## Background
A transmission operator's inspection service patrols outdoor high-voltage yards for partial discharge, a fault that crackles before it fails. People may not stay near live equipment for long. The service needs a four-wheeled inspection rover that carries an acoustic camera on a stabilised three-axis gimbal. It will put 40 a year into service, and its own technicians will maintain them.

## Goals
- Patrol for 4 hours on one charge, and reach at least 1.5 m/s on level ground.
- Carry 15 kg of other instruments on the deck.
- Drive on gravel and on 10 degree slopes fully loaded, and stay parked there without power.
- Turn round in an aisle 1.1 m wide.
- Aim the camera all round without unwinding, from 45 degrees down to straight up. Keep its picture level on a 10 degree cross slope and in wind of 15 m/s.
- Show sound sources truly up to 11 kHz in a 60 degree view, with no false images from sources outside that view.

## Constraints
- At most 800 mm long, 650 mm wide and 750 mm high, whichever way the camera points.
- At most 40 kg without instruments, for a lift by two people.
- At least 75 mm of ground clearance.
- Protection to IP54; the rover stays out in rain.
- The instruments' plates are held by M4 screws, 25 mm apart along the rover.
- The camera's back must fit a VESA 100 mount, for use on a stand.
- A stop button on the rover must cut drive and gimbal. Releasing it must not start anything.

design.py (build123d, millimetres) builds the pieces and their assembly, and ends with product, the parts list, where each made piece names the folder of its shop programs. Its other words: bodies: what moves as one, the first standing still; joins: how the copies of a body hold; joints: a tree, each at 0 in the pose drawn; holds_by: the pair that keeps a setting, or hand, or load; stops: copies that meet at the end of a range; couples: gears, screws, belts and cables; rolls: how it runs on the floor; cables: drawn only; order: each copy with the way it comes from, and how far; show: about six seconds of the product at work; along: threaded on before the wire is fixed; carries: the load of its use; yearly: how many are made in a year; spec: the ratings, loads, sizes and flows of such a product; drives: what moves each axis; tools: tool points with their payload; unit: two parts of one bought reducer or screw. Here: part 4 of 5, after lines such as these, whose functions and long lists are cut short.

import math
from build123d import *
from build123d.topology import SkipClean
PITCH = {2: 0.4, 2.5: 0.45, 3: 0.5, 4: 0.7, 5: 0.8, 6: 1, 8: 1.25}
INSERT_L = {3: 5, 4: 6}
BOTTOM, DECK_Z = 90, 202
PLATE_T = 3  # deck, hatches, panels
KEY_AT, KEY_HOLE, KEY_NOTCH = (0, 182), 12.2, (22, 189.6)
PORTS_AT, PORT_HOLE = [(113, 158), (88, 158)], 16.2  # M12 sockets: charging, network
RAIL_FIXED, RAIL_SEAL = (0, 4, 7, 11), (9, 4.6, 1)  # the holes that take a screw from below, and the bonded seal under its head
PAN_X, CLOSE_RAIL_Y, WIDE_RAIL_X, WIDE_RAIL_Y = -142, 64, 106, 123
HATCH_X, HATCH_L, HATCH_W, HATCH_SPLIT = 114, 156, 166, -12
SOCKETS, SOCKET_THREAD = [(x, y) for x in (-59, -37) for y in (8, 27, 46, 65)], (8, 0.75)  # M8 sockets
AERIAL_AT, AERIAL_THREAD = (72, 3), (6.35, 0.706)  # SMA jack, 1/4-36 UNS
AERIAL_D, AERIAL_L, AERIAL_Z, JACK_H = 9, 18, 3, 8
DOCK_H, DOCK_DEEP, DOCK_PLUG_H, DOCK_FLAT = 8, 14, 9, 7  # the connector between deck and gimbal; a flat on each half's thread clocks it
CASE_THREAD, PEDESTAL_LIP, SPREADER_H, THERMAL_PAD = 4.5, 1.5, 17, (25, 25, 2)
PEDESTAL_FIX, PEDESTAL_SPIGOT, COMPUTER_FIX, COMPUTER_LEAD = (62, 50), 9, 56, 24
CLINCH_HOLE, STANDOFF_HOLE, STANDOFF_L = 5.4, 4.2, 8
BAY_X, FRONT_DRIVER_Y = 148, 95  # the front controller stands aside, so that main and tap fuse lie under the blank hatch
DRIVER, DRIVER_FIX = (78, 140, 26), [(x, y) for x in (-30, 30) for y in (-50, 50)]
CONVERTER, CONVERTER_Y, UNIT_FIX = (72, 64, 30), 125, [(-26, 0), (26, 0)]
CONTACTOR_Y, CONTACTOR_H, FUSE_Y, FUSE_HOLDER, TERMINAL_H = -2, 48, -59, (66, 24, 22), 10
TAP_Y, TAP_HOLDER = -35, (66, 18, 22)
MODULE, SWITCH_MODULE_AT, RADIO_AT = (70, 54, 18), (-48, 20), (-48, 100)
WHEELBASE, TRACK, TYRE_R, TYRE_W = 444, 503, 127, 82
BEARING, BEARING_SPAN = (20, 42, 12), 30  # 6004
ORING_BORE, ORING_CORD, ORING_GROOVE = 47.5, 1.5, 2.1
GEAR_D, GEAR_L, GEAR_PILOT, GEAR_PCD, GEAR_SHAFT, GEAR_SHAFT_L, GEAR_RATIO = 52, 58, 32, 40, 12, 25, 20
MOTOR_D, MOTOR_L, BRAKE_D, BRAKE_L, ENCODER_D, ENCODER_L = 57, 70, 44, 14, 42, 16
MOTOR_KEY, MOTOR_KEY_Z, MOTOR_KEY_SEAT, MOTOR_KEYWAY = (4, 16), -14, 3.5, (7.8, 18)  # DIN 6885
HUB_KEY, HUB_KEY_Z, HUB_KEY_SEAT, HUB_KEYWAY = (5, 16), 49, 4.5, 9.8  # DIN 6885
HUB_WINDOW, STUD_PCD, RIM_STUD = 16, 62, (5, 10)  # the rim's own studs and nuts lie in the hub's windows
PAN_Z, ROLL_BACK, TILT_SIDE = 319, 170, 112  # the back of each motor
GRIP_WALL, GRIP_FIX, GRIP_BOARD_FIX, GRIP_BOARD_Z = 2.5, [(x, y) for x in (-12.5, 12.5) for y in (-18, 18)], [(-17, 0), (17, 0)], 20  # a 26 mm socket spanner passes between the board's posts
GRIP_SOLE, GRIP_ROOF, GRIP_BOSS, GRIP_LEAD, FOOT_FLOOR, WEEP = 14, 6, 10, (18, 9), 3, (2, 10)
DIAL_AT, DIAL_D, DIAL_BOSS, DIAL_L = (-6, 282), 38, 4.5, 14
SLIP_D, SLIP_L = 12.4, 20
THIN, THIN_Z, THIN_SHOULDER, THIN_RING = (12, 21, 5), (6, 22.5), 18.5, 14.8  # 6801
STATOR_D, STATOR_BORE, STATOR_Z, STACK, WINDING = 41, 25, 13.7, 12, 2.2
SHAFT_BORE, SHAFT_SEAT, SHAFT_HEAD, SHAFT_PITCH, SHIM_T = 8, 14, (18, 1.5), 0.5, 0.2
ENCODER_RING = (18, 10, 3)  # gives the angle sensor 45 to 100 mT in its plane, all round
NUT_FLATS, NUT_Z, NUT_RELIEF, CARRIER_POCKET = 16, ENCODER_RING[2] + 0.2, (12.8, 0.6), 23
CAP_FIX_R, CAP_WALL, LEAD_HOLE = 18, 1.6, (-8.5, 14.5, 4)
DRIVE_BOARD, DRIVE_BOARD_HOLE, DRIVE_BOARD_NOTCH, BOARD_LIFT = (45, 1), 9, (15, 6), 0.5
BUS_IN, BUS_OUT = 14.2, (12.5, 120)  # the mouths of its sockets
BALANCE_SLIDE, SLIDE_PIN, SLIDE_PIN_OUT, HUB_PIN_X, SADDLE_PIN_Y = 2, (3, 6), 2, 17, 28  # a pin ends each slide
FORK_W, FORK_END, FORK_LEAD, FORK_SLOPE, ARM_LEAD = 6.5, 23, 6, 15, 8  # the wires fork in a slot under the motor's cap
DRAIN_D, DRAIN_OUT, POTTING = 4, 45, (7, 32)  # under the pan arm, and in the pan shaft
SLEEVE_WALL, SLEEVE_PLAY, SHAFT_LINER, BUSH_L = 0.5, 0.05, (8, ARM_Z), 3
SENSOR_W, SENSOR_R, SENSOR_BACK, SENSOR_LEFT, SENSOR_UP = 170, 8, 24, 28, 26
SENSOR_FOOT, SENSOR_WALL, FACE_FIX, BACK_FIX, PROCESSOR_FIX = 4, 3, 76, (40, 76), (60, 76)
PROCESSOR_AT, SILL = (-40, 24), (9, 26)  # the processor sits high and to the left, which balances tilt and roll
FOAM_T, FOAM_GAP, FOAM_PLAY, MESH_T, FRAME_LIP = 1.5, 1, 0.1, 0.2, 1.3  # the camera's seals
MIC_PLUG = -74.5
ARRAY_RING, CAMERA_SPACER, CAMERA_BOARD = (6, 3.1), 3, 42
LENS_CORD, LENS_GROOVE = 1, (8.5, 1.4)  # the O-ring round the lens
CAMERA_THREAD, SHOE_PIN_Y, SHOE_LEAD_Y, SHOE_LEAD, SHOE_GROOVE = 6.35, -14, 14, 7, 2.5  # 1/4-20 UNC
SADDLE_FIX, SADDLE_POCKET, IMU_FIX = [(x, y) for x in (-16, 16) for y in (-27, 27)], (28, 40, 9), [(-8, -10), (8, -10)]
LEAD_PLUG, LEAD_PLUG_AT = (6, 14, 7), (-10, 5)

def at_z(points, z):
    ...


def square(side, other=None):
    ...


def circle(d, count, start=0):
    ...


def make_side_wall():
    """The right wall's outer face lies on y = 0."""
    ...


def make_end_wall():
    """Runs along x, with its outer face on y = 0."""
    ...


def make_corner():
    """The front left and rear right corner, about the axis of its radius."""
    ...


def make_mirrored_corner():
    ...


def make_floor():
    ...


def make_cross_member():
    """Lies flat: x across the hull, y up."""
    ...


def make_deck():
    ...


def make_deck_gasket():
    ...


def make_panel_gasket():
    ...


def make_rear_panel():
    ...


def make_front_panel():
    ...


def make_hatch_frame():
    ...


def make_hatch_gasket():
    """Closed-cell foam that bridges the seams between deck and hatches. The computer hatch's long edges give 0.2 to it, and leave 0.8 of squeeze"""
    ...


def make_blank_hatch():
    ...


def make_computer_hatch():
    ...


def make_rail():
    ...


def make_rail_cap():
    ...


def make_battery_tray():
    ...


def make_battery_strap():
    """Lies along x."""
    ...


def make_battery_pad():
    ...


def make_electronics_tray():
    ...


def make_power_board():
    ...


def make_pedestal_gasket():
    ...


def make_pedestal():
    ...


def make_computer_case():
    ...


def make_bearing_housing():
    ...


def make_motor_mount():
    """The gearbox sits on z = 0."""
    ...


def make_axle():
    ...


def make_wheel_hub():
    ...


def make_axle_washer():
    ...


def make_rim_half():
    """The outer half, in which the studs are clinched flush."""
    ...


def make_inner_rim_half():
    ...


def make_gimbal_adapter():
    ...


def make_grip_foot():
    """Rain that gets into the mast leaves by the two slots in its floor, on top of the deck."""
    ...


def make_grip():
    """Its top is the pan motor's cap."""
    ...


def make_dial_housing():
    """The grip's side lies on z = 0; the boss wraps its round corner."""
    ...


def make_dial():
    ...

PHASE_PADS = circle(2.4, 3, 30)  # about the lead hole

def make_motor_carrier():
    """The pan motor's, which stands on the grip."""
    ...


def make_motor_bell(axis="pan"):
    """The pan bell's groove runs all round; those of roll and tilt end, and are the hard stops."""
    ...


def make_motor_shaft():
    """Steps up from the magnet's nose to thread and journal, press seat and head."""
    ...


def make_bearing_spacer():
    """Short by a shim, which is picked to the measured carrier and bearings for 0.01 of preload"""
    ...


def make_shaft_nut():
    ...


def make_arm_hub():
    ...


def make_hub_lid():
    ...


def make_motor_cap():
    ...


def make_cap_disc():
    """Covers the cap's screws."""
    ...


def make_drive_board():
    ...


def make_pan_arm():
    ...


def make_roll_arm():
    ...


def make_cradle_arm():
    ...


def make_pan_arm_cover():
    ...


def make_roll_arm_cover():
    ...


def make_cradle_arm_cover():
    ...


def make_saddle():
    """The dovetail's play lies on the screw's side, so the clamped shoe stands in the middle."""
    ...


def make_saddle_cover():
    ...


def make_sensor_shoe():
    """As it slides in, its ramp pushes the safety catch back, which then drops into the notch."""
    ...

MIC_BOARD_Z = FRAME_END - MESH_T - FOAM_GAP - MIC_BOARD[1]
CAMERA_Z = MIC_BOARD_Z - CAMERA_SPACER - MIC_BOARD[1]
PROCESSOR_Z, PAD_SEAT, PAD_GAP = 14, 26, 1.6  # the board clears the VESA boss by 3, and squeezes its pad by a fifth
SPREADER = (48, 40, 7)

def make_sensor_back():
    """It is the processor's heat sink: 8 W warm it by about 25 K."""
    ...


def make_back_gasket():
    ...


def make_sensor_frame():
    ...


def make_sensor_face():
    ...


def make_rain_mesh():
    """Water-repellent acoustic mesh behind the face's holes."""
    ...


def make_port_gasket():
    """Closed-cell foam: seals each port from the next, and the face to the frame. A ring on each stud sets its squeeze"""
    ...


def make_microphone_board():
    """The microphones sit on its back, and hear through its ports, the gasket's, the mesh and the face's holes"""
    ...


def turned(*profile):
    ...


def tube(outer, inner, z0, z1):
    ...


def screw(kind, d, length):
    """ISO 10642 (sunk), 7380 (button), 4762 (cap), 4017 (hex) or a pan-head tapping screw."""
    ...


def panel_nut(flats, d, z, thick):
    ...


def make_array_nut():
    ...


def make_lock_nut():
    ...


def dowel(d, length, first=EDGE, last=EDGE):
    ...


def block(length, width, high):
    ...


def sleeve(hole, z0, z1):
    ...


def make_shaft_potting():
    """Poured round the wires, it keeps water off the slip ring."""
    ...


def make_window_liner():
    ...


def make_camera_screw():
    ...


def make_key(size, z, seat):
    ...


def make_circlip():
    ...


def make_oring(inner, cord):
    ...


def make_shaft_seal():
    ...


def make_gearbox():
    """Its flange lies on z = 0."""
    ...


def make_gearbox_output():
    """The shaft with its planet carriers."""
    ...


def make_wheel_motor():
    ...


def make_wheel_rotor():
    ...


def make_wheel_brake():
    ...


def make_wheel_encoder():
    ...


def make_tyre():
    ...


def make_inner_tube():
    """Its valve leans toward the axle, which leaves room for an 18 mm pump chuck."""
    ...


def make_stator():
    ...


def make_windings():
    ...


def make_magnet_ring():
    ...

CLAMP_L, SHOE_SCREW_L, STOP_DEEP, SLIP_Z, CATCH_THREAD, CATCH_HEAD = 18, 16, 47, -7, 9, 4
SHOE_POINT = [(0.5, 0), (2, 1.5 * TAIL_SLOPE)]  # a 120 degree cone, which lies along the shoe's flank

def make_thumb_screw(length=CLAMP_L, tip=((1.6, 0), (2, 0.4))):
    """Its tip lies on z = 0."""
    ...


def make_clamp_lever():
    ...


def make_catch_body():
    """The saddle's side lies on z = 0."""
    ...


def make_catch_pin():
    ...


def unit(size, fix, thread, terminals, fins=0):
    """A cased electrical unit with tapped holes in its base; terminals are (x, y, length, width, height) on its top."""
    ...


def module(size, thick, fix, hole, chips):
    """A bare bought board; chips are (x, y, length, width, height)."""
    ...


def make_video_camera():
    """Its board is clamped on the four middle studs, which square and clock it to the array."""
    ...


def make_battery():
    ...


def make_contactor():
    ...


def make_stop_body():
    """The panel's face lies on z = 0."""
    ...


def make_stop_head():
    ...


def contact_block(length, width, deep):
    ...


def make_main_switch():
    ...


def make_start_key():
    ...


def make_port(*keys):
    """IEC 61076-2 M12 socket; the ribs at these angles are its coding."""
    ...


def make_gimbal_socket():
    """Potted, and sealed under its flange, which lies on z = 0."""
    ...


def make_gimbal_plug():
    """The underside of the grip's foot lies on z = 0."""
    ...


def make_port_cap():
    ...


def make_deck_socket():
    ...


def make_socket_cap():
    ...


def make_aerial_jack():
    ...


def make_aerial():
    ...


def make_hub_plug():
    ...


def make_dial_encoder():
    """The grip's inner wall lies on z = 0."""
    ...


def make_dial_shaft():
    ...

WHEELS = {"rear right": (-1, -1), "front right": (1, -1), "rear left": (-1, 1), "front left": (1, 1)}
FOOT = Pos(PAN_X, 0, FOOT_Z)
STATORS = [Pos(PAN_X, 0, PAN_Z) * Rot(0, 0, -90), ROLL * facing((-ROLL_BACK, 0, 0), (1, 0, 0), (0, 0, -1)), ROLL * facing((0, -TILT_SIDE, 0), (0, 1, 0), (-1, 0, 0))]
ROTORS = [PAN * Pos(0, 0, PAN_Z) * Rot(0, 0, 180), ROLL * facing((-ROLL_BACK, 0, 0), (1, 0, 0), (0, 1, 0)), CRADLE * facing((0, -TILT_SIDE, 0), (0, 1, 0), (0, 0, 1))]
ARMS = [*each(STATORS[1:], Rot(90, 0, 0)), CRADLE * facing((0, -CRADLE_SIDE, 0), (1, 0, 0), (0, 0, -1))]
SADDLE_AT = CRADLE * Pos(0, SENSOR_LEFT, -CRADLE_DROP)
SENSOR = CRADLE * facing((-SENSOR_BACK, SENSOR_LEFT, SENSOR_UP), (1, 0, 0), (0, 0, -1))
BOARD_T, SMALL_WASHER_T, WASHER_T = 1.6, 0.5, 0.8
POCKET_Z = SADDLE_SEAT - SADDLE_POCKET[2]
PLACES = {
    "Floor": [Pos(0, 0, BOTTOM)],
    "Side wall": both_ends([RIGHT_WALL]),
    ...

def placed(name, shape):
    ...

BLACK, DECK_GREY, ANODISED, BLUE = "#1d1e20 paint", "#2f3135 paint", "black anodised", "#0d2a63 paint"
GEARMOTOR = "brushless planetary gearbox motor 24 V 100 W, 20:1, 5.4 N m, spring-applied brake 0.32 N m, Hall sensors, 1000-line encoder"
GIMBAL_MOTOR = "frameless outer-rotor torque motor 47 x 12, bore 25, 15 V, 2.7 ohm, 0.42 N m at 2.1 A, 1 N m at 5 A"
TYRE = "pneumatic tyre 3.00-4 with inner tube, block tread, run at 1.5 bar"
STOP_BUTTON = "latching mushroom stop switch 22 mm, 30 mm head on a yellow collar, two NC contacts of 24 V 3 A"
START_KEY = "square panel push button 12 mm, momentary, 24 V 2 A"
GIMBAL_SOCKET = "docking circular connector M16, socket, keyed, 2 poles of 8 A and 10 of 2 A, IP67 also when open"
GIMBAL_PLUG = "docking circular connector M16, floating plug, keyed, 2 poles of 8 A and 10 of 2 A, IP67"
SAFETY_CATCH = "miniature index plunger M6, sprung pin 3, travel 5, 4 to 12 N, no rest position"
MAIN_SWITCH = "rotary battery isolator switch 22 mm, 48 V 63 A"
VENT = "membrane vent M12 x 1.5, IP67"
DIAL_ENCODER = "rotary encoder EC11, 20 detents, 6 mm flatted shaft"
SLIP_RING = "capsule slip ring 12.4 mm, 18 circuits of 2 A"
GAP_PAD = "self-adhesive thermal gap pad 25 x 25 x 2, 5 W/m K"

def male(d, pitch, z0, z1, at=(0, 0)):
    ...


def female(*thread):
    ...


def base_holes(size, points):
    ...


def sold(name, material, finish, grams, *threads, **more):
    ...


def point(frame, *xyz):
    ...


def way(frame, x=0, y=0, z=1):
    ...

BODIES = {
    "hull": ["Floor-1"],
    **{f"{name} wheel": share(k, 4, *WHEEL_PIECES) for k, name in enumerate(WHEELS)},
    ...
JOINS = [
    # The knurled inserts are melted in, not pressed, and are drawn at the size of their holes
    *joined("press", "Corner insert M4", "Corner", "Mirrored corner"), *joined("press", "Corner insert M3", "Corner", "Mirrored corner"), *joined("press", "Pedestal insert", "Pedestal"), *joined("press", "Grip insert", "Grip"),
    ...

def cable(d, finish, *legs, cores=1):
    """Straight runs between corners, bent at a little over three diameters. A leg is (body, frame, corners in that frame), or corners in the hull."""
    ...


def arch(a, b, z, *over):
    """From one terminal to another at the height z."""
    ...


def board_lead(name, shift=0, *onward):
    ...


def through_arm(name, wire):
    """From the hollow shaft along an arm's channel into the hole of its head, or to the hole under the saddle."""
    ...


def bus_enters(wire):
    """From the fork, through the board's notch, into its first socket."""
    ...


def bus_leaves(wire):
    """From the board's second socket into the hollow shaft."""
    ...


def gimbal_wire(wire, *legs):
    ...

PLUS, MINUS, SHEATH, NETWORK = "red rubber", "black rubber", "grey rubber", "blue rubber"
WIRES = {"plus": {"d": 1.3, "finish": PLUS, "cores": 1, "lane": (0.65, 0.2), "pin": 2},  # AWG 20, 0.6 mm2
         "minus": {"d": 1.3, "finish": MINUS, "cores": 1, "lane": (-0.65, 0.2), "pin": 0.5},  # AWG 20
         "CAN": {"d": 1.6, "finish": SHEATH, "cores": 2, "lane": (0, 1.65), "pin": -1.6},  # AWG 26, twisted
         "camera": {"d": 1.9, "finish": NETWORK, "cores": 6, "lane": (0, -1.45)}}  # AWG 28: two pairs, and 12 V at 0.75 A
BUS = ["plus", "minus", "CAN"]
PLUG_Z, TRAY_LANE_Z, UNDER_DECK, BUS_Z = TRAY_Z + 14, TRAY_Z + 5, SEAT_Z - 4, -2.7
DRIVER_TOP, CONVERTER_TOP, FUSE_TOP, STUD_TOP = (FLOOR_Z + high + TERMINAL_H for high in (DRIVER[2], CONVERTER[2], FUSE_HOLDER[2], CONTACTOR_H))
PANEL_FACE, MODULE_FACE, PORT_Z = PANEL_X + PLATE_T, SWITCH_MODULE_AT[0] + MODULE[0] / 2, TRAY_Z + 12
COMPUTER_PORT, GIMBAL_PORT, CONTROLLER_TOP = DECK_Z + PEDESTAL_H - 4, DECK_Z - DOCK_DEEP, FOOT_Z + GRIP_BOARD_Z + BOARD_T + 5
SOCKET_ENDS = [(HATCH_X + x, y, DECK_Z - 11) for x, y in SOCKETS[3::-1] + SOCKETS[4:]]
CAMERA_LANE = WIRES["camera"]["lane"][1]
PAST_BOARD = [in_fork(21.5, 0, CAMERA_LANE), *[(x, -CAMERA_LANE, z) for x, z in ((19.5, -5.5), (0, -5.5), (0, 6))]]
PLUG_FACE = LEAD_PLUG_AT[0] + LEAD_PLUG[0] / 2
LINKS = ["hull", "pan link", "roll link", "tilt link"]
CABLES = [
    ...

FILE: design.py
    *[cable(2, finish, board_lead("start", -s, (s - 154, PLUG_Z), (-80, s - 154, 167), (-115, s - 154, 167), (s - 200, s - 154, KEY_AT[1]), (s - 280, KEY_AT[0] + s, KEY_AT[1]), (18 - PANEL_FACE, KEY_AT[0] + s, KEY_AT[1])))
      for finish, s in ((PLUS, -1.9), (MINUS, 1.9))],
    *[cable(d, finish, arch((u * (BAY_X + 31), FRONT_DRIVER_Y * (u > 0) + v * near_y, DRIVER_TOP), (u * WHEELBASE / 2, v * far_y, TYRE_R + across / 2), z))
      for u, v in WHEELS.values() for d, finish, near_y, far_y, across, z in ((6, "orange rubber", 38, 55, MOTOR_D, 178), (2.5, MINUS, 26, 36, BRAKE_D, 162), (3, SHEATH, 14, 21, ENCODER_D, 162))],
    cable(3, SHEATH, [(-BAY_X - 28, -CONVERTER_Y, CONVERTER_TOP), (-BAY_X - 28, -CONVERTER_Y, 178), (-150, -40, UNDER_DECK), (-125, -19, UNDER_DECK), (-82, -19, UNDER_DECK), (-66, -19, PORT_Z), (-66, -7, PORT_Z)]),  # 12 V
    cable(3, SHEATH, [(-30, 47, PORT_Z), (-30, 73, PORT_Z)]),
    cable(3, SHEATH, [(MODULE_FACE, 17.5, PORT_Z), (8, 17.5, PORT_Z), (34, 17.5, 189), (62, 17.5, 189), (84, 17.5, UNDER_DECK), (112, 17.5, UNDER_DECK), (136, 32, UNDER_DECK), (136, 32, COMPUTER_PORT)]),
    cable(4, NETWORK, [(MODULE_FACE, 30, PORT_Z), (8, 30, PORT_Z), (34, 36.5, 189), (62, 36.5, 189), (84, 36.5, UNDER_DECK), (141, 36.5, UNDER_DECK), (141, 36.5, COMPUTER_PORT)]),
    cable(4, NETWORK, [(MODULE_FACE, 41, PORT_Z), (2, 41, PORT_Z), (2, 90, PORT_Z), (MODULE_FACE, 90, PORT_Z)]),
    cable(4, NETWORK, [(-48, -7, PORT_Z), (-48, -26, PORT_Z), (-76, -26, UNDER_DECK), (-112, -26, UNDER_DECK), (-135, -20, 183), (-170, -10, 187), (-265, PORTS_AT[1][0], 187), (-285, *PORTS_AT[1]), (16 - PANEL_FACE, *PORTS_AT[1])]),
    cable(2, MINUS, [(HATCH_X + AERIAL_AT[0], AERIAL_AT[1], DECK_Z - 9), (HATCH_X + AERIAL_AT[0], AERIAL_AT[1], 184), (135, 3.5, 184), (116, 3.5, UNDER_DECK), (84, 3.5, UNDER_DECK), (62, 3.5, 189), (14, 3.5, 189), (14, 110, 186), (-4, 110, PORT_Z), (MODULE_FACE, 110, PORT_Z)]),
    cable(2, SHEATH, [(140, 42, COMPUTER_PORT), (140, 42, UNDER_DECK), (118, 52.5, UNDER_DECK), (66, 52.5, UNDER_DECK), (66, 52.5, 176), (*SOCKET_ENDS[0][:2], 176), SOCKET_ENDS[0]]),  # CAN
    *[cable(2.8, SHEATH, arch(a, b, 181)) for a, b in zip(SOCKET_ENDS, SOCKET_ENDS[1:])],
    cable(3, SHEATH, arch((BAY_X, 37, COMPUTER_PORT), (BAY_X - 31, FRONT_DRIVER_Y - 35, DRIVER_TOP), 160)),  # CAN
    cable(3, SHEATH, arch((BAY_X - 31, 133, DRIVER_TOP), (31 - BAY_X, 40, DRIVER_TOP), 140, (35 - BAY_X, 133))),
    cable(3, SHEATH, arch((31 - BAY_X, 0, DRIVER_TOP), (PAN_X + 1.9, 0, GIMBAL_PORT), 160)),
    cable(3, SHEATH, arch((-BAY_X - 28, CONVERTER_Y, CONVERTER_TOP), (PAN_X - 1, 1.6, GIMBAL_PORT), 170)),  # 15 V
    cable(3, NETWORK, [(-30, -7, PORT_Z), (-30, -33, PORT_Z), (-72, -33, UNDER_DECK), (-115, -33, UNDER_DECK), (PAN_X - 1, -33, 170), (PAN_X - 1, -1.6, 170), (PAN_X - 1, -1.6, GIMBAL_PORT)]),
    cable(6, MINUS, ("hull", FOOT, [(0, 0, DOCK_PLUG_H), (0, 0, GRIP_BOARD_Z - 4)])),
    cable(4, MINUS, [(PAN_X, 0, CONTROLLER_TOP), (PAN_X, 0, PAN_Z + SLIP_Z - SLIP_L)]),
    *[gimbal_wire(wire, ("hull", STATORS[0], [(x, WIRES[wire]["pin"], z) for x, z in ((6, CONTROLLER_TOP - PAN_Z), (6, -66), (11, -52), (11, -30), (19.4, -18), (19.4, BUS_Z), (BUS_IN, BUS_Z))])) for wire in BUS],
    cable(1.2, SHEATH, ("hull", STATORS[0], [(16, DIAL_AT[0], DIAL_AT[1] - PAN_Z), (6, DIAL_AT[0], DIAL_AT[1] - PAN_Z), (6, DIAL_AT[0], CONTROLLER_TOP - PAN_Z)])),
    *[cable(0.8, "copper", (body, frame, [(LEAD_HOLE[0] + x, LEAD_HOLE[1] - y, z) for z in (-BOARD_LIFT, STATOR_Z - WINDING)])) for body, frame in zip(LINKS, STATORS) for x, y in PHASE_PADS],
    # From the slip ring on: the bus from board to board, and the camera's lead past them. The wires pass shafts and bushes with their contacts crimped on; these latch into the plugs' housings, and unlatch for repair
    *[gimbal_wire(wire, ("pan link", ROTORS[0], [(-WIRES[wire]["lane"][0], WIRES[wire]["lane"][1], -SLIP_Z)]), ("pan link", ARMS[0], through_arm("pan", wire)), ("pan link", STATORS[1], bus_enters(wire))) for wire in BUS],
    *[gimbal_wire(wire, ("pan link", STATORS[1], bus_leaves(wire)), ("roll link", ARMS[1], through_arm("roll", wire)), ("roll link", STATORS[2], bus_enters(wire))) for wire in BUS],
    *[gimbal_wire(wire, ("roll link", STATORS[2], bus_leaves(wire)), ("tilt link", ARMS[2], through_arm("cradle", wire)), ("tilt link", SADDLE_AT, [(x, y, POCKET_Z + 3.1 - u) for y in (SHOE_LEAD_Y - u, IMU_FIX[0][1] + 5)]))
      for wire in BUS for u, x in [WIRES[wire]["lane"]]],
    gimbal_wire("camera", ("pan link", ROTORS[0], [(0, CAMERA_LANE, -SLIP_Z)]), ("pan link", ARMS[0], through_arm("pan", "camera")), ("pan link", STATORS[1], PAST_BOARD), ("roll link", ARMS[1], through_arm("roll", "camera")),
                ("roll link", STATORS[2], PAST_BOARD), ("tilt link", ARMS[2], through_arm("cradle", "camera")), ("tilt link", SADDLE_AT, at_z([(CAMERA_LANE, SHOE_LEAD_Y), (PLUG_FACE, LEAD_PLUG_AT[1] + 5)], POCKET_Z + 3.5))),
    gimbal_wire("camera", ("tilt link", SADDLE_AT, at_z([(PLUG_FACE, LEAD_PLUG_AT[1] - 4), (0, LEAD_PLUG_AT[1] - 4), (0, SHOE_LEAD_Y)], POCKET_Z + 6)),
                ("tilt link", SENSOR, [(68, SHOE_LEAD_Y, SENSOR_BACK), *[(x, PROCESSOR_AT[1] + 14, PROCESSOR_Z + 5.5) for x in (20, PROCESSOR_AT[0] + 35.5)]])),  # sealed with silicone in the camera's foot
    cable(1, "white plastic", ("tilt link", SENSOR, [(0, -MIC_PLUG - 4.5, MIC_BOARD_Z - 1), (0, 54, MIC_BOARD_Z - 1), (0, 54, PROCESSOR_Z + 1), (PROCESSOR_AT[0] + 36, 54, PROCESSOR_Z + 1)]), cores=40),
    cable(1.5, MINUS, ("tilt link", SENSOR, [(-18, 0, CAMERA_Z - 2), (-28, 0, CAMERA_Z - 2), *[(PROCESSOR_AT[0] - 31, PROCESSOR_AT[1], z) for z in (CAMERA_Z - 2, PROCESSOR_Z + BOARD_T + 5)]])),
    *[{"d": 1.2, "finish": "black plastic", "through": [["hull", point(place, 0, y, z), way(place, 0, *run)] for y, z, *run in ((-3, 16, -1, 0.6), (-24, 23, -1, 0), (-42, 13, 0, -1), (-28, 3.5, 1, 0), (-10, 1.5, 1, 0))]}
      for place in PLACES["Rear socket cap"]],  # the caps' tethers
    *[cable(2.4, "aluminium", ("hull", place, ends)) for place in PLACES["Rear socket cap"] for ends in ([(0, -3, 16), (0, -8, 18.8)], [(0, -10, 1.5), (0, -16, 2)])],  # and their crimped ends
]


if __name__ == "__main__":
    assembly = Compound(children=[
        *placed("Floor", make_floor()),  # Floor
        *placed("Side wall", make_side_wall()),  # Side wall
        *placed("End wall", make_end_wall()),  # End wall
        *placed("Corner", make_corner()),  # Corner
        *placed("Mirrored corner", make_mirrored_corner()),  # Mirrored corner
        *placed("Corner insert M4", tube(5, 4, -INSERT_L[4], 0)),  # Corner insert M4
        *placed("Corner insert M3", tube(4, 3, -INSERT_L[3], 0)),  # Corner insert M3
        *placed("Cross member", make_cross_member()),  # Cross member
        *placed("Window liner", make_window_liner()),  # Window liner
        *placed("Floor screw", screw("button", 4, 8)),  # Floor screw
        *placed("Ledge screw", screw("button", 4, 8)),  # Ledge screw
        *placed("Side screw", screw("button", 4, 12)),  # Side screw
        *placed("Panel gasket", make_panel_gasket()),  # Panel gasket
        *placed("Rear panel", make_rear_panel()),  # Rear panel
        *placed("Front panel", make_front_panel()),  # Front panel
        *placed("Panel screw", screw("sunk", 3, 8)),  # Panel screw
        *placed("Panel corner screw", screw("sunk", 3, 16)),  # Panel corner screw
        *placed("Panel bolt", screw("button", 4, 8)),  # Panel bolt
        *placed("Stop button body", make_stop_body()),  # Stop button body
        *placed("Stop button head", make_stop_head()),  # Stop button head
        *placed("Stop button nut", tube(29, 22, -PLATE_T - 6, -PLATE_T)),  # Stop button nut
        *placed("Stop button contacts", contact_block(20, 38, STOP_DEEP)),  # Stop button contacts
        *placed("Start key", make_start_key()),  # Start key
        *placed("Start key nut", panel_nut(14, 12, -PLATE_T, 2.5)),  # Start key nut
        *placed("Charging socket", make_port(0, 90)),  # Charging socket
        *placed("Rear socket", make_port(45)),  # Rear socket
        *placed("Rear socket nut", panel_nut(19, 16, -PLATE_T, 3)),  # Rear socket nut
        *placed("Rear socket cap", make_port_cap()),  # Rear socket cap
        *placed("Main switch", make_main_switch()),  # Main switch
        *placed("Main switch nut", tube(29, 22, -PLATE_T - 6, -PLATE_T)),  # Main switch nut
        *placed("Main switch contacts", contact_block(40, 38, STOP_DEEP)),  # Main switch contacts
        *placed("Vent", turned((0, -10), (6, -10), (6, 0), (8.5, 0), (8.5, 4), (7, 6), (0, 6))),  # Vent
        *placed("Vent nut", panel_nut(17, 12, -PLATE_T, 5)),  # Vent nut
        *placed("Motor controller", unit(DRIVER, DRIVER_FIX, 4, [(0, s * 60, 40, 12, TERMINAL_H) for s in (-1, 1)] + [(s * 31, 0, 12, 90, TERMINAL_H) for s in (-1, 1)], 15)),  # Motor controller
        *placed("Computer converter", unit(CONVERTER, UNIT_FIX, 4, [(s * 28, 0, 10, 24, TERMINAL_H) for s in (-1, 1)], 9)),  # Computer converter
        *placed("Gimbal converter", unit(CONVERTER, UNIT_FIX, 4, [(s * 28, 0, 10, 24, TERMINAL_H) for s in (-1, 1)], 9)),  # Gimbal converter
        *placed("Contactor", make_contactor()),  # Contactor
        *placed("Main fuse", unit(FUSE_HOLDER, UNIT_FIX, 4, [(s * 20, 0, 10, 10, TERMINAL_H) for s in (-1, 1)])),  # Main fuse
        *placed("Tap fuse", unit(TAP_HOLDER, UNIT_FIX, 4, [(s * 20, 0, 10, 10, TERMINAL_H) for s in (-1, 1)])),  # Tap fuse
        *placed("Battery tray", make_battery_tray()),  # Battery tray
        *placed("Battery pad", make_battery_pad()),  # Battery pad
        *placed("Battery", make_battery()),  # Battery
        *placed("Battery strap", make_battery_strap()),  # Battery strap
        *placed("Strap nut", turned((2, -0.9), (2.7, -0.9), (2.7, 0), (3.95, 0), (3.95, 2), (2, 2))),  # Strap nut
        *placed("Strap screw", screw("button", 4, 10)),  # Strap screw
        *placed("Electronics tray", make_electronics_tray()),  # Electronics tray
        *placed("Tray standoff", tube(STANDOFF_HOLE, 3, 0, STANDOFF_L)),  # Tray standoff
        *placed("Power board", make_power_board()),  # Power board
        *placed("Power board screw", screw("button", 3, 6)),  # Power board screw
        *placed("Network switch", unit(MODULE, UNIT_FIX, 3, [])),  # Network switch
        *placed("Radio", unit(MODULE, UNIT_FIX, 3, [])),  # Radio
        *placed("Module screw", screw("button", 3, 8)),  # Module screw
        *placed("Tray screw", screw("button", 4, 8)),  # Tray screw
        *placed("Deck gasket", make_deck_gasket()),  # Deck gasket
        *placed("Deck", make_deck()),  # Deck
        *placed("Deck screw", screw("sunk", 3, 8)),  # Deck screw
        *placed("Gimbal socket", make_gimbal_socket()),  # Gimbal socket
        *placed("Gimbal socket nut", panel_nut(19, 16, -PLATE_T, 3)),  # Gimbal socket nut
        *placed("Rail", make_rail()),  # Rail
        *placed("Rail cap", make_rail_cap()),  # Rail cap
        *placed("Rail seal", tube(*RAIL_SEAL[:2], 0, RAIL_SEAL[2])),  # Rail seal
        *placed("Rail screw", screw("button", 4, 8)),  # Rail screw
        *placed("Hatch frame", make_hatch_frame()),  # Hatch frame
        *placed("Hatch gasket", make_hatch_gasket()),  # Hatch gasket
        *placed("Blank hatch", make_blank_hatch()),  # Blank hatch
        *placed("Computer hatch", make_computer_hatch()),  # Computer hatch
        *placed("Hatch screw", screw("sunk", 3, 8)),  # Hatch screw
        *placed("Deck socket", make_deck_socket()),  # Deck socket
        *placed("Deck socket cap", make_socket_cap()),  # Deck socket cap
        *placed("Aerial jack", make_aerial_jack()),  # Aerial jack
        *placed("Aerial", make_aerial()),  # Aerial
        *placed("Pedestal", make_pedestal()),  # Pedestal
        *placed("Pedestal gasket", make_pedestal_gasket()),  # Pedestal gasket
        *placed("Pedestal insert", tube(4, 3, -INSERT_L[3], 0)),  # Pedestal insert
        *placed("Pedestal screw", screw("button", 3, 8)),  # Pedestal screw
        *placed("Computer module", module((65, 65), BOARD_T, square(COMPUTER_FIX), 3.2, [(0, 0, 40, 44, SPREADER_H), (0, 0, 24, 14, -6)])),  # Computer module
        *placed("Computer module screw", screw("pan", 2.9, 9.5)),  # Computer module screw
        *placed("Thermal pad", block(*THERMAL_PAD)),  # Thermal pad
        *placed("Computer case", make_computer_case()),  # Computer case
        *placed("Case screw", screw("pan", 2.2, 6.5)),  # Case screw
        *placed("Bearing housing", make_bearing_housing()),  # Bearing housing
        *placed("Axle seal", make_shaft_seal()),  # Axle seal
        *placed("Housing O-ring", make_oring(ORING_BORE, ORING_CORD)),  # Housing O-ring
        *placed("Housing screw", screw("cap", 6, 25)),  # Housing screw
        *placed("Axle bearing outer ring", tube(BEARING[1], 27.6, 0, BEARING[2])),  # Axle bearing outer ring
        *placed("Axle bearing inner ring", tube(27, BEARING[0], 0, BEARING[2])),  # Axle bearing inner ring
        *placed("Circlip", make_circlip()),  # Circlip
        *placed("Motor mount", make_motor_mount()),  # Motor mount
        *placed("Gearbox", make_gearbox()),  # Gearbox
        *placed("Wheel motor", make_wheel_motor()),  # Wheel motor
        *placed("Wheel motor rotor", make_wheel_rotor()),  # Wheel motor rotor
        *placed("Wheel brake", make_wheel_brake()),  # Wheel brake
        *placed("Wheel encoder", make_wheel_encoder()),  # Wheel encoder
        *placed("Gearbox screw", screw("cap", 5, 14)),  # Gearbox screw
        *placed("Gearbox output", make_gearbox_output()),  # Gearbox output
        *placed("Axle", make_axle()),  # Axle
        *placed("Gearbox key", make_key(MOTOR_KEY, MOTOR_KEY_Z, MOTOR_KEY_SEAT)),  # Gearbox key
        *placed("Hub key", make_key(HUB_KEY, HUB_KEY_Z, HUB_KEY_SEAT)),  # Hub key
        *placed("Wheel hub", make_wheel_hub()),  # Wheel hub
        *placed("Hub plug", make_hub_plug()),  # Hub plug
        *placed("Axle washer", make_axle_washer()),  # Axle washer
        *placed("Axle screw", screw("sunk", 6, 16)),  # Axle screw
        *placed("Rim half", make_rim_half()),  # Rim half
        *placed("Inner rim half", make_inner_rim_half()),  # Inner rim half
        *placed("Rim stud", dowel(*RIM_STUD, 0, 0.6)),  # Rim stud
        *placed("Rim nut", make_lock_nut()),  # Rim nut
        *placed("Tyre", make_tyre()),  # Tyre

        *placed("Inner tube", make_inner_tube()),  # Inner tube
        *placed("Wheel bolt", screw("hex", 8, 12)),  # Wheel bolt
        *placed("Gimbal adapter", make_gimbal_adapter()),  # Gimbal adapter
        *placed("Adapter washer", tube(9, 4.3, 0, WASHER_T)),  # Adapter washer
        *placed("Adapter screw", screw("cap", 4, 14)),  # Adapter screw
        *placed("Grip foot", make_grip_foot()),  # Grip foot
        *placed("Gimbal plug", make_gimbal_plug()),  # Gimbal plug
        *placed("Gimbal plug nut", panel_nut(19, 16, FOOT_FLOOR + 3, 3)),  # Gimbal plug nut
        *placed("Gimbal controller", module((41, 22), BOARD_T, GRIP_BOARD_FIX, 2.4, [(0, 0, 14, 16, 5), (0, 0, 14, 10, -4)])),  # Gimbal controller
        *placed("Gimbal controller screw", screw("pan", 2.2, 6.5)),  # Gimbal controller screw
        *placed("Grip", make_grip()),  # Grip
        *placed("Grip insert", tube(5, 4, -INSERT_L[4], 0)),  # Grip insert
        *placed("Grip screw", screw("sunk", 4, 45)),  # Grip screw
        *placed("Dial encoder", make_dial_encoder()),  # Dial encoder
        *placed("Dial encoder shaft", make_dial_shaft()),  # Dial encoder shaft
        *placed("Dial nut", panel_nut(10, 7, GRIP_WALL + 2, 2)),  # Dial nut
        *placed("Dial housing", make_dial_housing()),  # Dial housing
        *placed("Dial housing screw", screw("pan", 2.2, 6.5)),  # Dial housing screw
        *placed("Dial", make_dial()),  # Dial
        *placed("Slip ring", turned((0, SLIP_Z - SLIP_L), (SLIP_D / 2, SLIP_Z - SLIP_L), (SLIP_D / 2, SLIP_Z), (4.05, SLIP_Z), (4.05, SLIP_Z - 15), (0, SLIP_Z - 15))),  # Slip ring
        *placed("Slip ring rotor", turned((0, SLIP_Z - 14.8), (3.95, SLIP_Z - 14.8), (3.95, POTTING[0]), (0, POTTING[0]))),  # Slip ring rotor
        *placed("Shaft potting", make_shaft_potting()),  # Shaft potting
        *placed("Pan motor washer", tube(7, 3.2, 0, SMALL_WASHER_T)),  # Pan motor washer
        *placed("Pan motor screw", screw("button", 3, 20)),  # Pan motor screw
        *placed("Motor carrier", make_motor_carrier()),  # Motor carrier
        *placed("Gimbal stator", make_stator()),  # Gimbal stator
        *placed("Gimbal windings", make_windings()),  # Gimbal windings
        *placed("Gimbal bearing outer ring", tube(THIN[1], 15.5, 0, THIN[2])),  # Gimbal bearing outer ring
        *placed("Gimbal bearing inner ring", tube(14.9, THIN[0], 0, THIN[2])),  # Gimbal bearing inner ring
        *placed("Motor bell", make_motor_bell()),  # Motor bell
        *placed("Roll bell", make_motor_bell("roll")),  # Roll bell
        *placed("Tilt bell", make_motor_bell("tilt")),  # Tilt bell
        *placed("Gimbal magnet ring", make_magnet_ring()),  # Gimbal magnet ring
        *placed("Motor shaft", make_motor_shaft()),  # Motor shaft
        *placed("Shaft liner", sleeve(SHAFT_BORE, *SHAFT_LINER)),  # Shaft liner
        *placed("Bearing spacer", make_bearing_spacer()),  # Bearing spacer
        *placed("Bearing shim", tube(THIN_RING, THIN[0] + 0.1, THIN_Z[1] - SHIM_T, THIN_Z[1])),  # Bearing shim
        *placed("Shaft nut", make_shaft_nut()),  # Shaft nut
        *placed("Encoder magnet", tube(*ENCODER_RING[:2], 0, ENCODER_RING[2])),  # Encoder magnet
        *placed("Arm hub", make_arm_hub()),  # Arm hub
        *placed("Hub lid", make_hub_lid()),  # Hub lid
        *placed("Hub screw", screw("sunk", 3, 22)),  # Hub screw
        *placed("Board washer", tube(7, 3.2, 0, BOARD_LIFT)),  # Board washer
        *placed("Drive board", make_drive_board()),  # Drive board
        *placed("Motor cap", make_motor_cap()),  # Motor cap
        *placed("Cap screw", screw("sunk", 3, 16)),  # Cap screw
        *placed("Cap disc", make_cap_disc()),  # Cap disc
        *placed("Pan arm", make_pan_arm()),  # Pan arm
        *placed("Pan arm cover", make_pan_arm_cover()),  # Pan arm cover
        *placed("Roll arm", make_roll_arm()),  # Roll arm
        *placed("Roll arm cover", make_roll_arm_cover()),  # Roll arm cover
        *placed("Cradle arm", make_cradle_arm()),  # Cradle arm
        *placed("Cradle arm cover", make_cradle_arm_cover()),  # Cradle arm cover
        *placed("Arm bush", sleeve(ARM_LEAD, 0, BUSH_L)),  # Arm bush
        *placed("Fork bush", sleeve(FORK_LEAD, 0, BUSH_L)),  # Fork bush
        *placed("Slide pin", dowel(*SLIDE_PIN)),  # Slide pin
        *placed("Thumb screw", make_thumb_screw()),  # Thumb screw
        *placed("Clamp lever", make_clamp_lever()),  # Clamp lever
        *placed("Shoe screw", make_thumb_screw(SHOE_SCREW_L, SHOE_POINT)),  # Shoe screw
        *placed("Saddle", make_saddle()),  # Saddle
        *placed("Saddle cover", make_saddle_cover()),  # Saddle cover
        *placed("Saddle screw", screw("sunk", 3, 16)),  # Saddle screw
        *placed("Attitude sensor", module((22, 14), BOARD_T, [(x, 0) for x, _ in IMU_FIX], 2.2, [(0, 0, 8, 10, 3)])),  # Attitude sensor
        *placed("Attitude sensor screw", screw("cap", 2, 6)),  # Attitude sensor screw
        *placed("Lead plug", block(*LEAD_PLUG)),  # Lead plug
        *placed("Safety catch", make_catch_body()),  # Safety catch
        *placed("Safety catch pin", make_catch_pin()),  # Safety catch pin
        *placed("Sensor shoe", make_sensor_shoe()),  # Sensor shoe
        *placed("Shoe pin", turned((0, 0), (1.7, 0), (2, 0.5), (2, 11.5), (1.7, 12), (0, 12))),  # Shoe pin
        *placed("Camera screw", make_camera_screw()),  # Camera screw
        *placed("Tripod insert", turned((CAMERA_THREAD / 2, 0), (4, 0), (4, -13), (5.5, -13), (5.5, -14), (CAMERA_THREAD / 2, -14))),  # Tripod insert
        *placed("Sensor back", make_sensor_back()),  # Sensor back
        *placed("Sensor frame", make_sensor_frame()),  # Sensor frame
        *placed("Video camera", make_video_camera()),  # Video camera
        *placed("Back gasket", make_back_gasket()),  # Back gasket
        *placed("Sensor back screw", screw("button", 3, 10)),  # Sensor back screw
        *placed("Processor pad", block(*THERMAL_PAD)),  # Processor pad
        *placed("Sensor processor", module((72, 88), BOARD_T, square(*PROCESSOR_FIX), 3.2, [(0, 0, *SPREADER[:2], -SPREADER[2]), (0, 0, 40, 50, 3), (31, 14, 9, 16, 7), (-31, 0, 6, 30, 5)])),  # Sensor processor
        *placed("Processor screw", screw("button", 3, 6)),  # Processor screw
        *placed("Face insert", tube(4, 3, -INSERT_L[3], 0)),  # Face insert
        *placed("Microphone board", make_microphone_board()),  # Microphone board
        *placed("Port gasket", make_port_gasket()),  # Port gasket
        *placed("Rain mesh", make_rain_mesh()),  # Rain mesh
        *placed("Sensor face", make_sensor_face()),  # Sensor face
        *placed("Array stud", dowel(3, 10, 0, 0.35)),  # Array stud
        *placed("Camera stud", dowel(3, 15, 0, 0.35)),  # Camera stud
        *placed("Array ring", tube(*ARRAY_RING, 0, MESH_T + FOAM_GAP)),  # Array ring
        *placed("Camera spacer", tube(ARRAY_RING[0], 3.2, 0, CAMERA_SPACER)),  # Camera spacer
        *placed("Array nut", make_array_nut()),  # Array nut
        *placed("Lens O-ring", make_oring(LENS_GROOVE[0], LENS_CORD)),  # Lens O-ring
        *placed("Face screw", screw("sunk", 3, 12)),  # Face screw
    ])

product = {
    "name": "Four-wheeled substation inspection rover",
    "yearly": 40,
    "pieces": {
        "Floor": {"folder": "floor", "material": "aluminium 5052-H32", "finish": BLACK},
        "Side wall": {"folder": "side_wall", "material": "aluminium 6063-T6", "finish": BLACK},
        "End wall": {"folder": "end_wall", "material": "aluminium 6063-T6", "finish": BLACK},
        "Corner": {"folder": "corner", "material": "PA12", "finish": BLACK},
        "Mirrored corner": {"folder": "mirrored_corner", "material": "PA12", "finish": BLACK},
        "Corner insert M4": {"bought": "INSERT M4x6"},
        "Corner insert M3": {"bought": "INSERT M3x5"},
        "Cross member": {"folder": "cross_member", "material": "aluminium 6061-T6", "finish": "aluminium"},
        "Window liner": sold("self-adhesive edge strip 8 x 1, 320 long", "rubber", "black rubber", 3),
        "Floor screw": {"bought": "ISO7380 M4x8", "finish": "stainless steel"},
        "Ledge screw": {"bought": "ISO7380 M4x8", "finish": "stainless steel"},
        "Side screw": {"bought": "ISO7380 M4x12", "finish": "stainless steel"},
        "Panel gasket": {"folder": "panel_gasket", "material": "rubber EPDM", "finish": "black rubber"},
        "Rear panel": {"folder": "rear_panel", "material": "aluminium 5052-H32", "finish": BLACK},
        "Front panel": {"folder": "front_panel", "material": "aluminium 5052-H32", "finish": BLACK},
        "Panel screw": {"bought": "ISO10642 M3x8", "finish": "stainless steel"},
        "Panel corner screw": {"bought": "ISO10642 M3x16", "finish": "stainless steel"},
        "Panel bolt": {"bought": "ISO7380 M4x8", "finish": "blackened steel"},
        "Stop button body": sold(STOP_BUTTON, "PA6", "yellow plastic", 14, male(22, 1.5, -13, -0.5)),
        "Stop button head": sold(STOP_BUTTON, "PA6", "red plastic", 9),
        "Stop button nut": sold(STOP_BUTTON, "PA6", "grey plastic", 4, female(22, 1.5, -PLATE_T - 6, -PLATE_T)),
        "Stop button contacts": sold(STOP_BUTTON, "PA6", "grey plastic", 28, female(22, 1.5, -13, -9.5)),
        "Start key": sold(START_KEY, "PC", "light grey plastic", 6, male(12, 0.75, -12, -0.5)),
        "Start key nut": sold(START_KEY, "brass", "nickel", 1, female(12, 0.75, -PLATE_T - 2.5, -PLATE_T)),
        "Charging socket": sold("circular connector M12, L-coded for power, panel, front mount, 63 V, 12 A", "brass", "blackened steel", 19, male(16, 1.5, -12, -0.5), female(12, 1, 0, 7)),
        "Rear socket": sold("circular connector M12, D-coded for Ethernet, panel, front mount, 60 V, 4 A", "brass", "blackened steel", 19, male(16, 1.5, -12, -0.5), female(12, 1, 0, 7)),
        "Rear socket nut": sold("panel nut M16 x 1.5", "brass", "nickel", 3, female(16, 1.5, -PLATE_T - 3, -PLATE_T)),
        "Rear socket cap": sold("screw cap M12 with tether", "PA6", "black plastic", 3, male(12, 1, 2, 7)),
        "Main switch": sold(MAIN_SWITCH, "PA6", "black plastic", 22, male(22, 1.5, -13, -0.5)),
        "Main switch nut": sold(MAIN_SWITCH, "PA6", "grey plastic", 4, female(22, 1.5, -PLATE_T - 6, -PLATE_T)),
        "Main switch contacts": sold(MAIN_SWITCH, "PA6", "grey plastic", 70, female(22, 1.5, -13, -9.5)),
        "Vent": sold(VENT, "PA6", "black plastic", 2, male(12, 1.5, -10, -0.5)),
        "Vent nut": sold(VENT, "PA6", "black plastic", 1, female(12, 1.5, -PLATE_T - 5, -PLATE_T)),
        "Motor controller": sold("dual brushless motor controller 24 V, 2 x 20 A, CAN, encoder inputs, safe torque off, separately fed brake outputs", "aluminium", "aluminium", 380, *base_holes(4, DRIVER_FIX)),
        "Computer converter": sold("wide-input (18 to 36) DC-DC converter 24 V to 12 V, 6 A", "aluminium", "aluminium", 190, *base_holes(4, UNIT_FIX)),
        "Gimbal converter": sold("wide-input (18 to 36) DC-DC converter 24 V to 15 V, 6 A, current-limited", "aluminium", "aluminium", 210, *base_holes(4, UNIT_FIX)),
        "Contactor": sold("DC contactor 50 A with NC mirror contact, coil 24 V 0.15 A", "PA6-GF30", "black plastic", 130, *base_holes(4, UNIT_FIX)),
        "Main fuse": sold("fuse holder with MIDI fuse 40 A 58 V", "PA6-GF30", "black plastic", 45, *base_holes(4, UNIT_FIX)),
        "Tap fuse": sold("fuse holder with blade fuse 10 A 58 V", "PA6-GF30", "black plastic", 32, *base_holes(4, UNIT_FIX)),
        "Battery tray": {"folder": "battery_tray", "material": "aluminium 5052-H32", "finish": "aluminium"},
        "Battery pad": {"folder": "battery_pad", "material": "foam", "finish": "dark grey rubber"},
        "Battery": sold("lithium-ion battery 25.2 V 20 Ah, 60 A, with protection board, thermistor and fused charging port", "lithium cells in a case", "#27476e plastic", 3200),
        "Battery strap": {"folder": "battery_strap", "material": "aluminium 5052-H32", "finish": "aluminium"},
        "Strap nut": {"bought": "CLINCH M4"},
        "Strap screw": {"bought": "ISO7380 M4x10", "finish": "stainless steel"},
        "Electronics tray": {"folder": "electronics_tray", "material": "aluminium 5052-H32", "finish": "aluminium"},
        "Tray standoff": {"bought": "STANDOFF M3x8"},
        "Power board": {"folder": "power_board", "material": "FR4", "finish": "green plastic"},
        "Power board screw": {"bought": "ISO7380 M3x6", "finish": "stainless steel"},
        "Network switch": sold("Ethernet switch, 5 ports, passive PoE fused at 1 A, 12 V 3 W", "steel", "dark grey paint", 110, *base_holes(3, UNIT_FIX)),
        "Radio": sold("Wi-Fi radio router 12 V 5 W", "aluminium", "aluminium", 110, *base_holes(3, UNIT_FIX)),
        "Module screw": {"bought": "ISO7380 M3x8", "finish": "stainless steel"},
        "Tray screw": {"bought": "ISO7380 M4x8", "finish": "stainless steel"},
        "Deck gasket": {"folder": "deck_gasket", "material": "foam", "finish": "black rubber"},
        "Deck": {"folder": "deck", "material": "aluminium 5052-H32", "finish": DECK_GREY},
        "Deck screw": {"bought": "ISO10642 M3x8", "finish": "stainless steel"},
        "Gimbal socket": sold(GIMBAL_SOCKET, "brass", "blackened steel", 22, male(16, 1.5, -10, -0.5)),
        "Gimbal socket nut": sold(GIMBAL_SOCKET, "brass", "nickel", 3, female(16, 1.5, -PLATE_T - 3, -PLATE_T)),
        "Rail": {"folder": "rail", "material": "aluminium 6063-T6", "finish": "aluminium"},
        "Rail cap": {"folder": "rail_cap", "material": "PA12", "finish": "black plastic"},
        "Rail seal": sold("bonded seal M4, 4.6 x 9 x 1, stainless ring with an NBR lip", "stainless steel", "stainless steel", 0.3),
        "Rail screw": {"bought": "ISO7380 M4x8", "finish": "stainless steel"},  # leaves 5 mm of the rail's thread to an instrument's screw
        "Hatch frame": {"folder": "hatch_frame", "material": "aluminium 6061-T6", "finish": "aluminium"},
        "Hatch gasket": {"folder": "hatch_gasket", "material": "foam", "finish": "black rubber"},
        "Blank hatch": {"folder": "blank_hatch", "material": "aluminium 5052-H32", "finish": DECK_GREY},
        "Computer hatch": {"folder": "computer_hatch", "material": "aluminium 5052-H32", "finish": DECK_GREY},
        "Hatch screw": {"bought": "ISO10642 M3x8", "finish": "stainless steel"},
        "Deck socket": sold("circular connector M8 A, 4 pins, screw-in, 30 V, 3 A", "brass", "nickel", 6, male(*SOCKET_THREAD, -8, 0), female(6, 0.5, 1, 4)),
        "Deck socket cap": sold("dust cap with grip for an M8 connector", "PA6", "black plastic", 1.5, male(6, 0.5, 1.5, 4)),
        "Aerial jack": sold("SMA bulkhead jack", "brass", "gold", 4, male(*AERIAL_THREAD, -7, 0), male(*AERIAL_THREAD, AERIAL_Z, JACK_H)),
        "Aerial": sold("stub aerial 2.4 and 5 GHz, SMA plug, IP67", "TPE over brass", "black plastic", 3, female(*AERIAL_THREAD, AERIAL_Z, JACK_H)),
        "Pedestal": {"folder": "pedestal", "material": "PA12", "finish": "#2c2d30 plastic"},
        "Pedestal gasket": {"folder": "pedestal_gasket", "material": "foam", "finish": "black rubber"},
        "Pedestal insert": {"bought": "INSERT M3x5"},
        "Pedestal screw": {"bought": "ISO7380 M3x8", "finish": "stainless steel"},
        "Computer module": sold("computer module with real-time processor, inertial sensor and heat spreader, CAN, Ethernet, 12 V 7 W", "FR4", "green plastic", 110),
        "Computer module screw": {"bought": "TAPPING 2.9x9.5", "finish": "stainless steel"},
        "Thermal pad": sold(GAP_PAD, "silicone rubber", "light blue rubber", 3.5),
        "Computer case": {"folder": "computer_case", "material": "aluminium 6061-T6", "finish": ANODISED},
        "Case screw": {"bought": "TAPPING 2.2x6.5", "finish": "stainless steel"},
        "Bearing housing": {"folder": "bearing_housing", "material": "aluminium 6061-T6", "finish": ANODISED},
        "Axle seal": sold("rotary shaft seal 20 x 35 x 7, type AS, nbr", "rubber", "black rubber", 10),
        "Housing O-ring": {"bought": "ORING 47.5x1.5"},
        "Housing screw": {"bought": "ISO4762 M6x25", "finish": "stainless steel"},
        "Axle bearing outer ring": {"bought": "BEARING 6004"},
        "Axle bearing inner ring": {"bought": "BEARING 6004"},
        "Circlip": sold("internal circlip DIN 472 42 x 1.75", "spring steel", "blackened steel", 6, flexible=True),
        "Motor mount": {"folder": "motor_mount", "material": "aluminium 6061-T6", "finish": "aluminium"},
        "Gearbox": sold(GEARMOTOR, "steel", "steel", 380, *[female(5, 0.8, -11, 0, at) for at in circle(GEAR_PCD, 4)]),
        "Wheel motor": sold(GEARMOTOR, "steel and copper", "black paint", 560),
        "Wheel motor rotor": sold(GEARMOTOR, "steel and neodymium magnets", "steel", 170),
        "Wheel brake": sold(GEARMOTOR, "steel and copper", "zinc steel", 85),
        "Wheel encoder": sold(GEARMOTOR, "PA6", "black plastic", 25),
        "Gearbox screw": {"bought": "ISO4762 M5x14", "finish": "stainless steel"},
        "Gearbox output": sold(GEARMOTOR, "steel", "steel", 210),
        "Axle": {"folder": "axle", "material": "alloy steel 42CrMo4", "finish": "blackened steel"},
        "Gearbox key": sold("parallel key DIN 6885 A 4 x 4 x 16", "steel C45", "steel", 2),
        "Hub key": sold("parallel key DIN 6885 A 5 x 5 x 16", "steel C45", "steel", 2.9),
        "Wheel hub": {"folder": "wheel_hub", "material": "aluminium 6061-T6", "finish": ANODISED},
        "Hub plug": sold("rubber sealing cap for a 30 mm bore", "rubber", "black rubber", 2),
        "Axle washer": {"folder": "axle_washer", "material": "stainless steel 303", "finish": "stainless steel"},
        "Axle screw": {"bought": "ISO10642 M6x16", "finish": "zinc steel"},
        "Rim half": {"folder": "rim_half", "material": "steel DC01", "finish": "black paint"},
        "Inner rim half": {"folder": "inner_rim_half", "material": "steel DC01", "finish": "black paint"},
        "Rim stud": {"bought": "STUD M5x10", "finish": "blackened steel"},
        "Rim nut": {"bought": "ISO7040 M5", "finish": "stainless steel"},
        "Tyre": sold(TYRE, "rubber", "#2b2a29 rubber", 820),
        "Inner tube": sold(TYRE, "butyl rubber", "black rubber", 165, flexible=True),
        "Wheel bolt": {"bought": "ISO4017 M8x12", "finish": "stainless steel"},
        "Gimbal adapter": {"folder": "gimbal_adapter", "material": "aluminium 6061-T6", "finish": ANODISED},
        "Adapter washer": {"bought": "ISO7089 M4"},
        "Adapter screw": {"bought": "ISO4762 M4x14", "finish": "stainless steel"},
        "Grip foot": {"folder": "grip_foot", "material": "PA12", "finish": "black plastic"},
        "Gimbal plug": sold(GIMBAL_PLUG, "brass", "blackened steel", 18, male(16, 1.5, 0.5, DOCK_PLUG_H)),
        "Gimbal plug nut": sold(GIMBAL_PLUG, "brass", "nickel", 3, female(16, 1.5, FOOT_FLOOR, FOOT_FLOOR + 3)),
        "Gimbal controller": sold("three-axis gimbal controller board, lacquered, CAN, 15 V 1 W, 6 A fed through", "FR4", "green plastic", 7),
        "Gimbal controller screw": {"bought": "TAPPING 2.2x6.5", "finish": "stainless steel"},
        "Grip": {"folder": "grip", "material": "PA12", "finish": "black plastic"},
        "Grip insert": {"bought": "INSERT M4x6"},
        "Grip screw": {"bought": "ISO10642 M4x45", "finish": "stainless steel"},
        "Dial encoder": sold(DIAL_ENCODER, "zinc", "steel", 4, male(7, 0.75, 0, 7)),
        "Dial encoder shaft": sold(DIAL_ENCODER, "aluminium", "aluminium", 1.5),
        "Dial nut": sold("panel nut M7 x 0.75", "brass", "nickel", 0.7, female(7, 0.75, GRIP_WALL, GRIP_WALL + 2)),
        "Dial housing": {"folder": "dial_housing", "material": "PA12", "finish": "black plastic"},
        "Dial housing screw": {"bought": "TAPPING 2.2x6.5", "finish": "blackened steel"},
        "Dial": {"folder": "dial", "material": "PA12", "finish": "black plastic"},
        "Slip ring": sold(SLIP_RING, "PC", "black plastic", 6),
        "Slip ring rotor": sold(SLIP_RING, "PC", "black plastic", 3),
        "Shaft potting": sold("silicone potting compound, neutral cure, 1 ml", "silicone rubber", "grey rubber", 0.9),
        "Pan motor washer": {"bought": "ISO7089 M3"},
        "Pan motor screw": {"bought": "ISO7380 M3x20", "finish": "stainless steel"},
        "Motor carrier": {"folder": "motor_carrier", "material": "aluminium 6061-T6", "finish": ANODISED},
        "Gimbal stator": sold(GIMBAL_MOTOR, "laminated silicon steel", "steel", 46),
        "Gimbal windings": sold(GIMBAL_MOTOR, "copper", "copper", 26),
        # Ordered as 6801-2RS, with light rubber seals on both sides, which are not drawn
        "Gimbal bearing outer ring": {"bought": "BEARING 6801"},
        "Gimbal bearing inner ring": {"bought": "BEARING 6801"},
        "Motor bell": {"folder": "motor_bell", "material": "aluminium 6061-T6", "finish": ANODISED},
        "Roll bell": {"folder": "roll_bell", "material": "aluminium 6061-T6", "finish": ANODISED},
        "Tilt bell": {"folder": "tilt_bell", "material": "aluminium 6061-T6", "finish": ANODISED},
        "Gimbal magnet ring": sold(GIMBAL_MOTOR, "steel ring with neodymium magnets", "nickel", 37),
        "Motor shaft": {"folder": "motor_shaft", "material": "stainless steel 303", "finish": "stainless steel", "threads": [male(THIN[0], SHAFT_PITCH, ENCODER_RING[2], THIN_Z[0])]},
        "Shaft liner": sold("nylon sleeve 8 x 7 x 30", "PA6", "white plastic", 0.4),
        "Bearing spacer": {"folder": "bearing_spacer", "material": "stainless steel 303", "finish": "stainless steel"},
        "Bearing shim": sold("precision shim ring 12 x 15 x 0.2, picked from 0.1 to 0.3 in steps of 0.005", "steel", "steel", 0.1),
        "Shaft nut": {"folder": "shaft_nut", "material": "brass C360", "finish": "brass", "threads": [female(THIN[0], SHAFT_PITCH, NUT_Z, THIN_Z[0] - NUT_RELIEF[1])]},
        "Encoder magnet": sold("ring magnet 18 x 10 x 3, N42SH, magnetised across", "neodymium", "nickel", 4),
        "Arm hub": {"folder": "arm_hub", "material": "aluminium 6061-T6", "finish": ANODISED},
        "Hub lid": {"folder": "hub_lid", "material": "aluminium 5052-H32", "finish": ANODISED},
        "Hub screw": {"bought": "ISO10642 M3x22", "finish": "blackened steel"},
        "Board washer": {"bought": "NYLON M3"},
        "Drive board": {"folder": "drive_board", "material": "FR4", "finish": "blue plastic"},
        "Motor cap": {"folder": "motor_cap", "material": "PA12", "finish": "black plastic"},
        "Cap screw": {"bought": "ISO10642 M3x16", "finish": "blackened steel"},
        "Cap disc": {"folder": "cap_disc", "material": "PET", "finish": "black plastic"},
        "Pan arm": {"folder": "pan_arm", "material": "aluminium 7075-T6", "finish": ANODISED},
        "Pan arm cover": {"folder": "pan_arm_cover", "material": "PA12", "finish": "black plastic"},
        "Roll arm": {"folder": "roll_arm", "material": "aluminium 7075-T6", "finish": ANODISED},
        "Roll arm cover": {"folder": "roll_arm_cover", "material": "PA12", "finish": "black plastic"},
        "Cradle arm": {"folder": "cradle_arm", "material": "aluminium 7075-T6", "finish": ANODISED},
        "Cradle arm cover": {"folder": "cradle_arm_cover", "material": "PA12", "finish": "black plastic"},
        "Arm bush": sold("nylon bush 8 x 7 x 3", "PA6", "white plastic", 0.04),
        "Fork bush": sold("nylon bush 6 x 5 x 3", "PA6", "white plastic", 0.03),
        "Slide pin": {"bought": "ISO2338 3x6"},
        "Thumb screw": sold("knurled thumb screw M4 x 18", "stainless steel", "dark grey paint", 8, male(4, 0.7, 0, CLAMP_L)),
        "Clamp lever": sold("clamping lever M4 x 18", "zinc", "chrome", 9, male(4, 0.7, 0, CLAMP_L)),
        "Shoe screw": sold("knurled thumb screw M4 x 16, cone point", "stainless steel", "blackened steel", 7, male(4, 0.7, 0, SHOE_SCREW_L)),
        "Saddle": {"folder": "saddle", "material": "aluminium 6061-T6", "finish": ANODISED},
        "Saddle cover": {"folder": "saddle_cover", "material": "PA12", "finish": "black plastic"},
        "Saddle screw": {"bought": "ISO10642 M3x16", "finish": "blackened steel"},
        "Attitude sensor": sold("six-axis inertial sensor module, CAN with terminator, 15 V 0.2 W", "FR4", "green plastic", 2),
        "Attitude sensor screw": {"bought": "ISO4762 M2x6", "finish": "stainless steel"},
        "Lead plug": sold("latching wire-to-wire connector, 6 poles, 30 V 2 A, plug and socket", "PA6", "black plastic", 0.8),
        "Safety catch": sold(SAFETY_CATCH, "stainless steel", "blackened steel", 3, male(6, PITCH[6], -CATCH_THREAD, 0)),
        "Safety catch pin": sold(SAFETY_CATCH, "stainless steel", "blackened steel", 5),
        "Sensor shoe": {"folder": "sensor_shoe", "material": "aluminium 6061-T6", "finish": ANODISED},
        "Shoe pin": {"bought": "ISO2338 4x12"},
        "Camera screw": sold("camera screw 1/4-20 x 12", "stainless steel", "stainless steel", 6, male(CAMERA_THREAD, 1.27, -12, -1)),
        "Tripod insert": sold("headed heat-set insert 1/4-20 x 13", "brass", "brass", 2.5, female(CAMERA_THREAD, 1.27, -14, 0)),
        "Sensor back": {"folder": "sensor_back", "material": "aluminium 6061-T6", "finish": BLUE},
        "Sensor frame": {"folder": "sensor_frame", "material": "PA12", "finish": "#dfe8f4 paint"},
        "Video camera": sold("board video camera 42 x 42, with a sealed 10 mm lens barrel, USB, 5 V 0.5 W", "FR4, aluminium and glass", "black plastic", 9),
        "Back gasket": {"folder": "back_gasket", "material": "foam", "finish": "black rubber"},
        "Sensor back screw": {"bought": "ISO7380 M3x10", "finish": "stainless steel"},
        "Processor pad": sold(GAP_PAD, "silicone rubber", "light blue rubber", 3.5),
        "Sensor processor": sold("beamforming FPGA module with copper heat spreader, Ethernet, 12 V 8 W", "FR4", "green plastic", 190),
        "Processor screw": {"bought": "ISO7380 M3x6", "finish": "stainless steel"},
        "Face insert": {"bought": "INSERT M3x5"},
        "Microphone board": {"folder": "microphone_board", "material": "FR4", "finish": "green plastic"},
        "Port gasket": {"folder": "port_gasket", "material": "foam", "finish": "black rubber"},
        "Rain mesh": {"folder": "rain_mesh", "material": "fabric", "finish": "black fabric"},
        "Sensor face": {"folder": "sensor_face", "material": "aluminium 5052-H32", "finish": BLUE},
        "Array stud": {"bought": "STUD M3x10", "finish": "stainless steel"},
        "Camera stud": {"bought": "STUD M3x15", "finish": "stainless steel"},
        "Array ring": sold("shim ring DIN 988 3 x 6 x 1.2", "steel", "steel", 0.2),
        "Camera spacer": sold("aluminium round spacer M3x3 plain OD 6", "aluminium", "aluminium", 0.16),
        "Array nut": {"bought": "ISO4032 M3", "finish": "stainless steel"},
        "Lens O-ring": {"bought": "ORING 8.5x1"},
        "Face screw": {"bought": "ISO10642 M3x12", "finish": "stainless steel"},
    },
    "bodies": BODIES,
    "joins": JOINS,
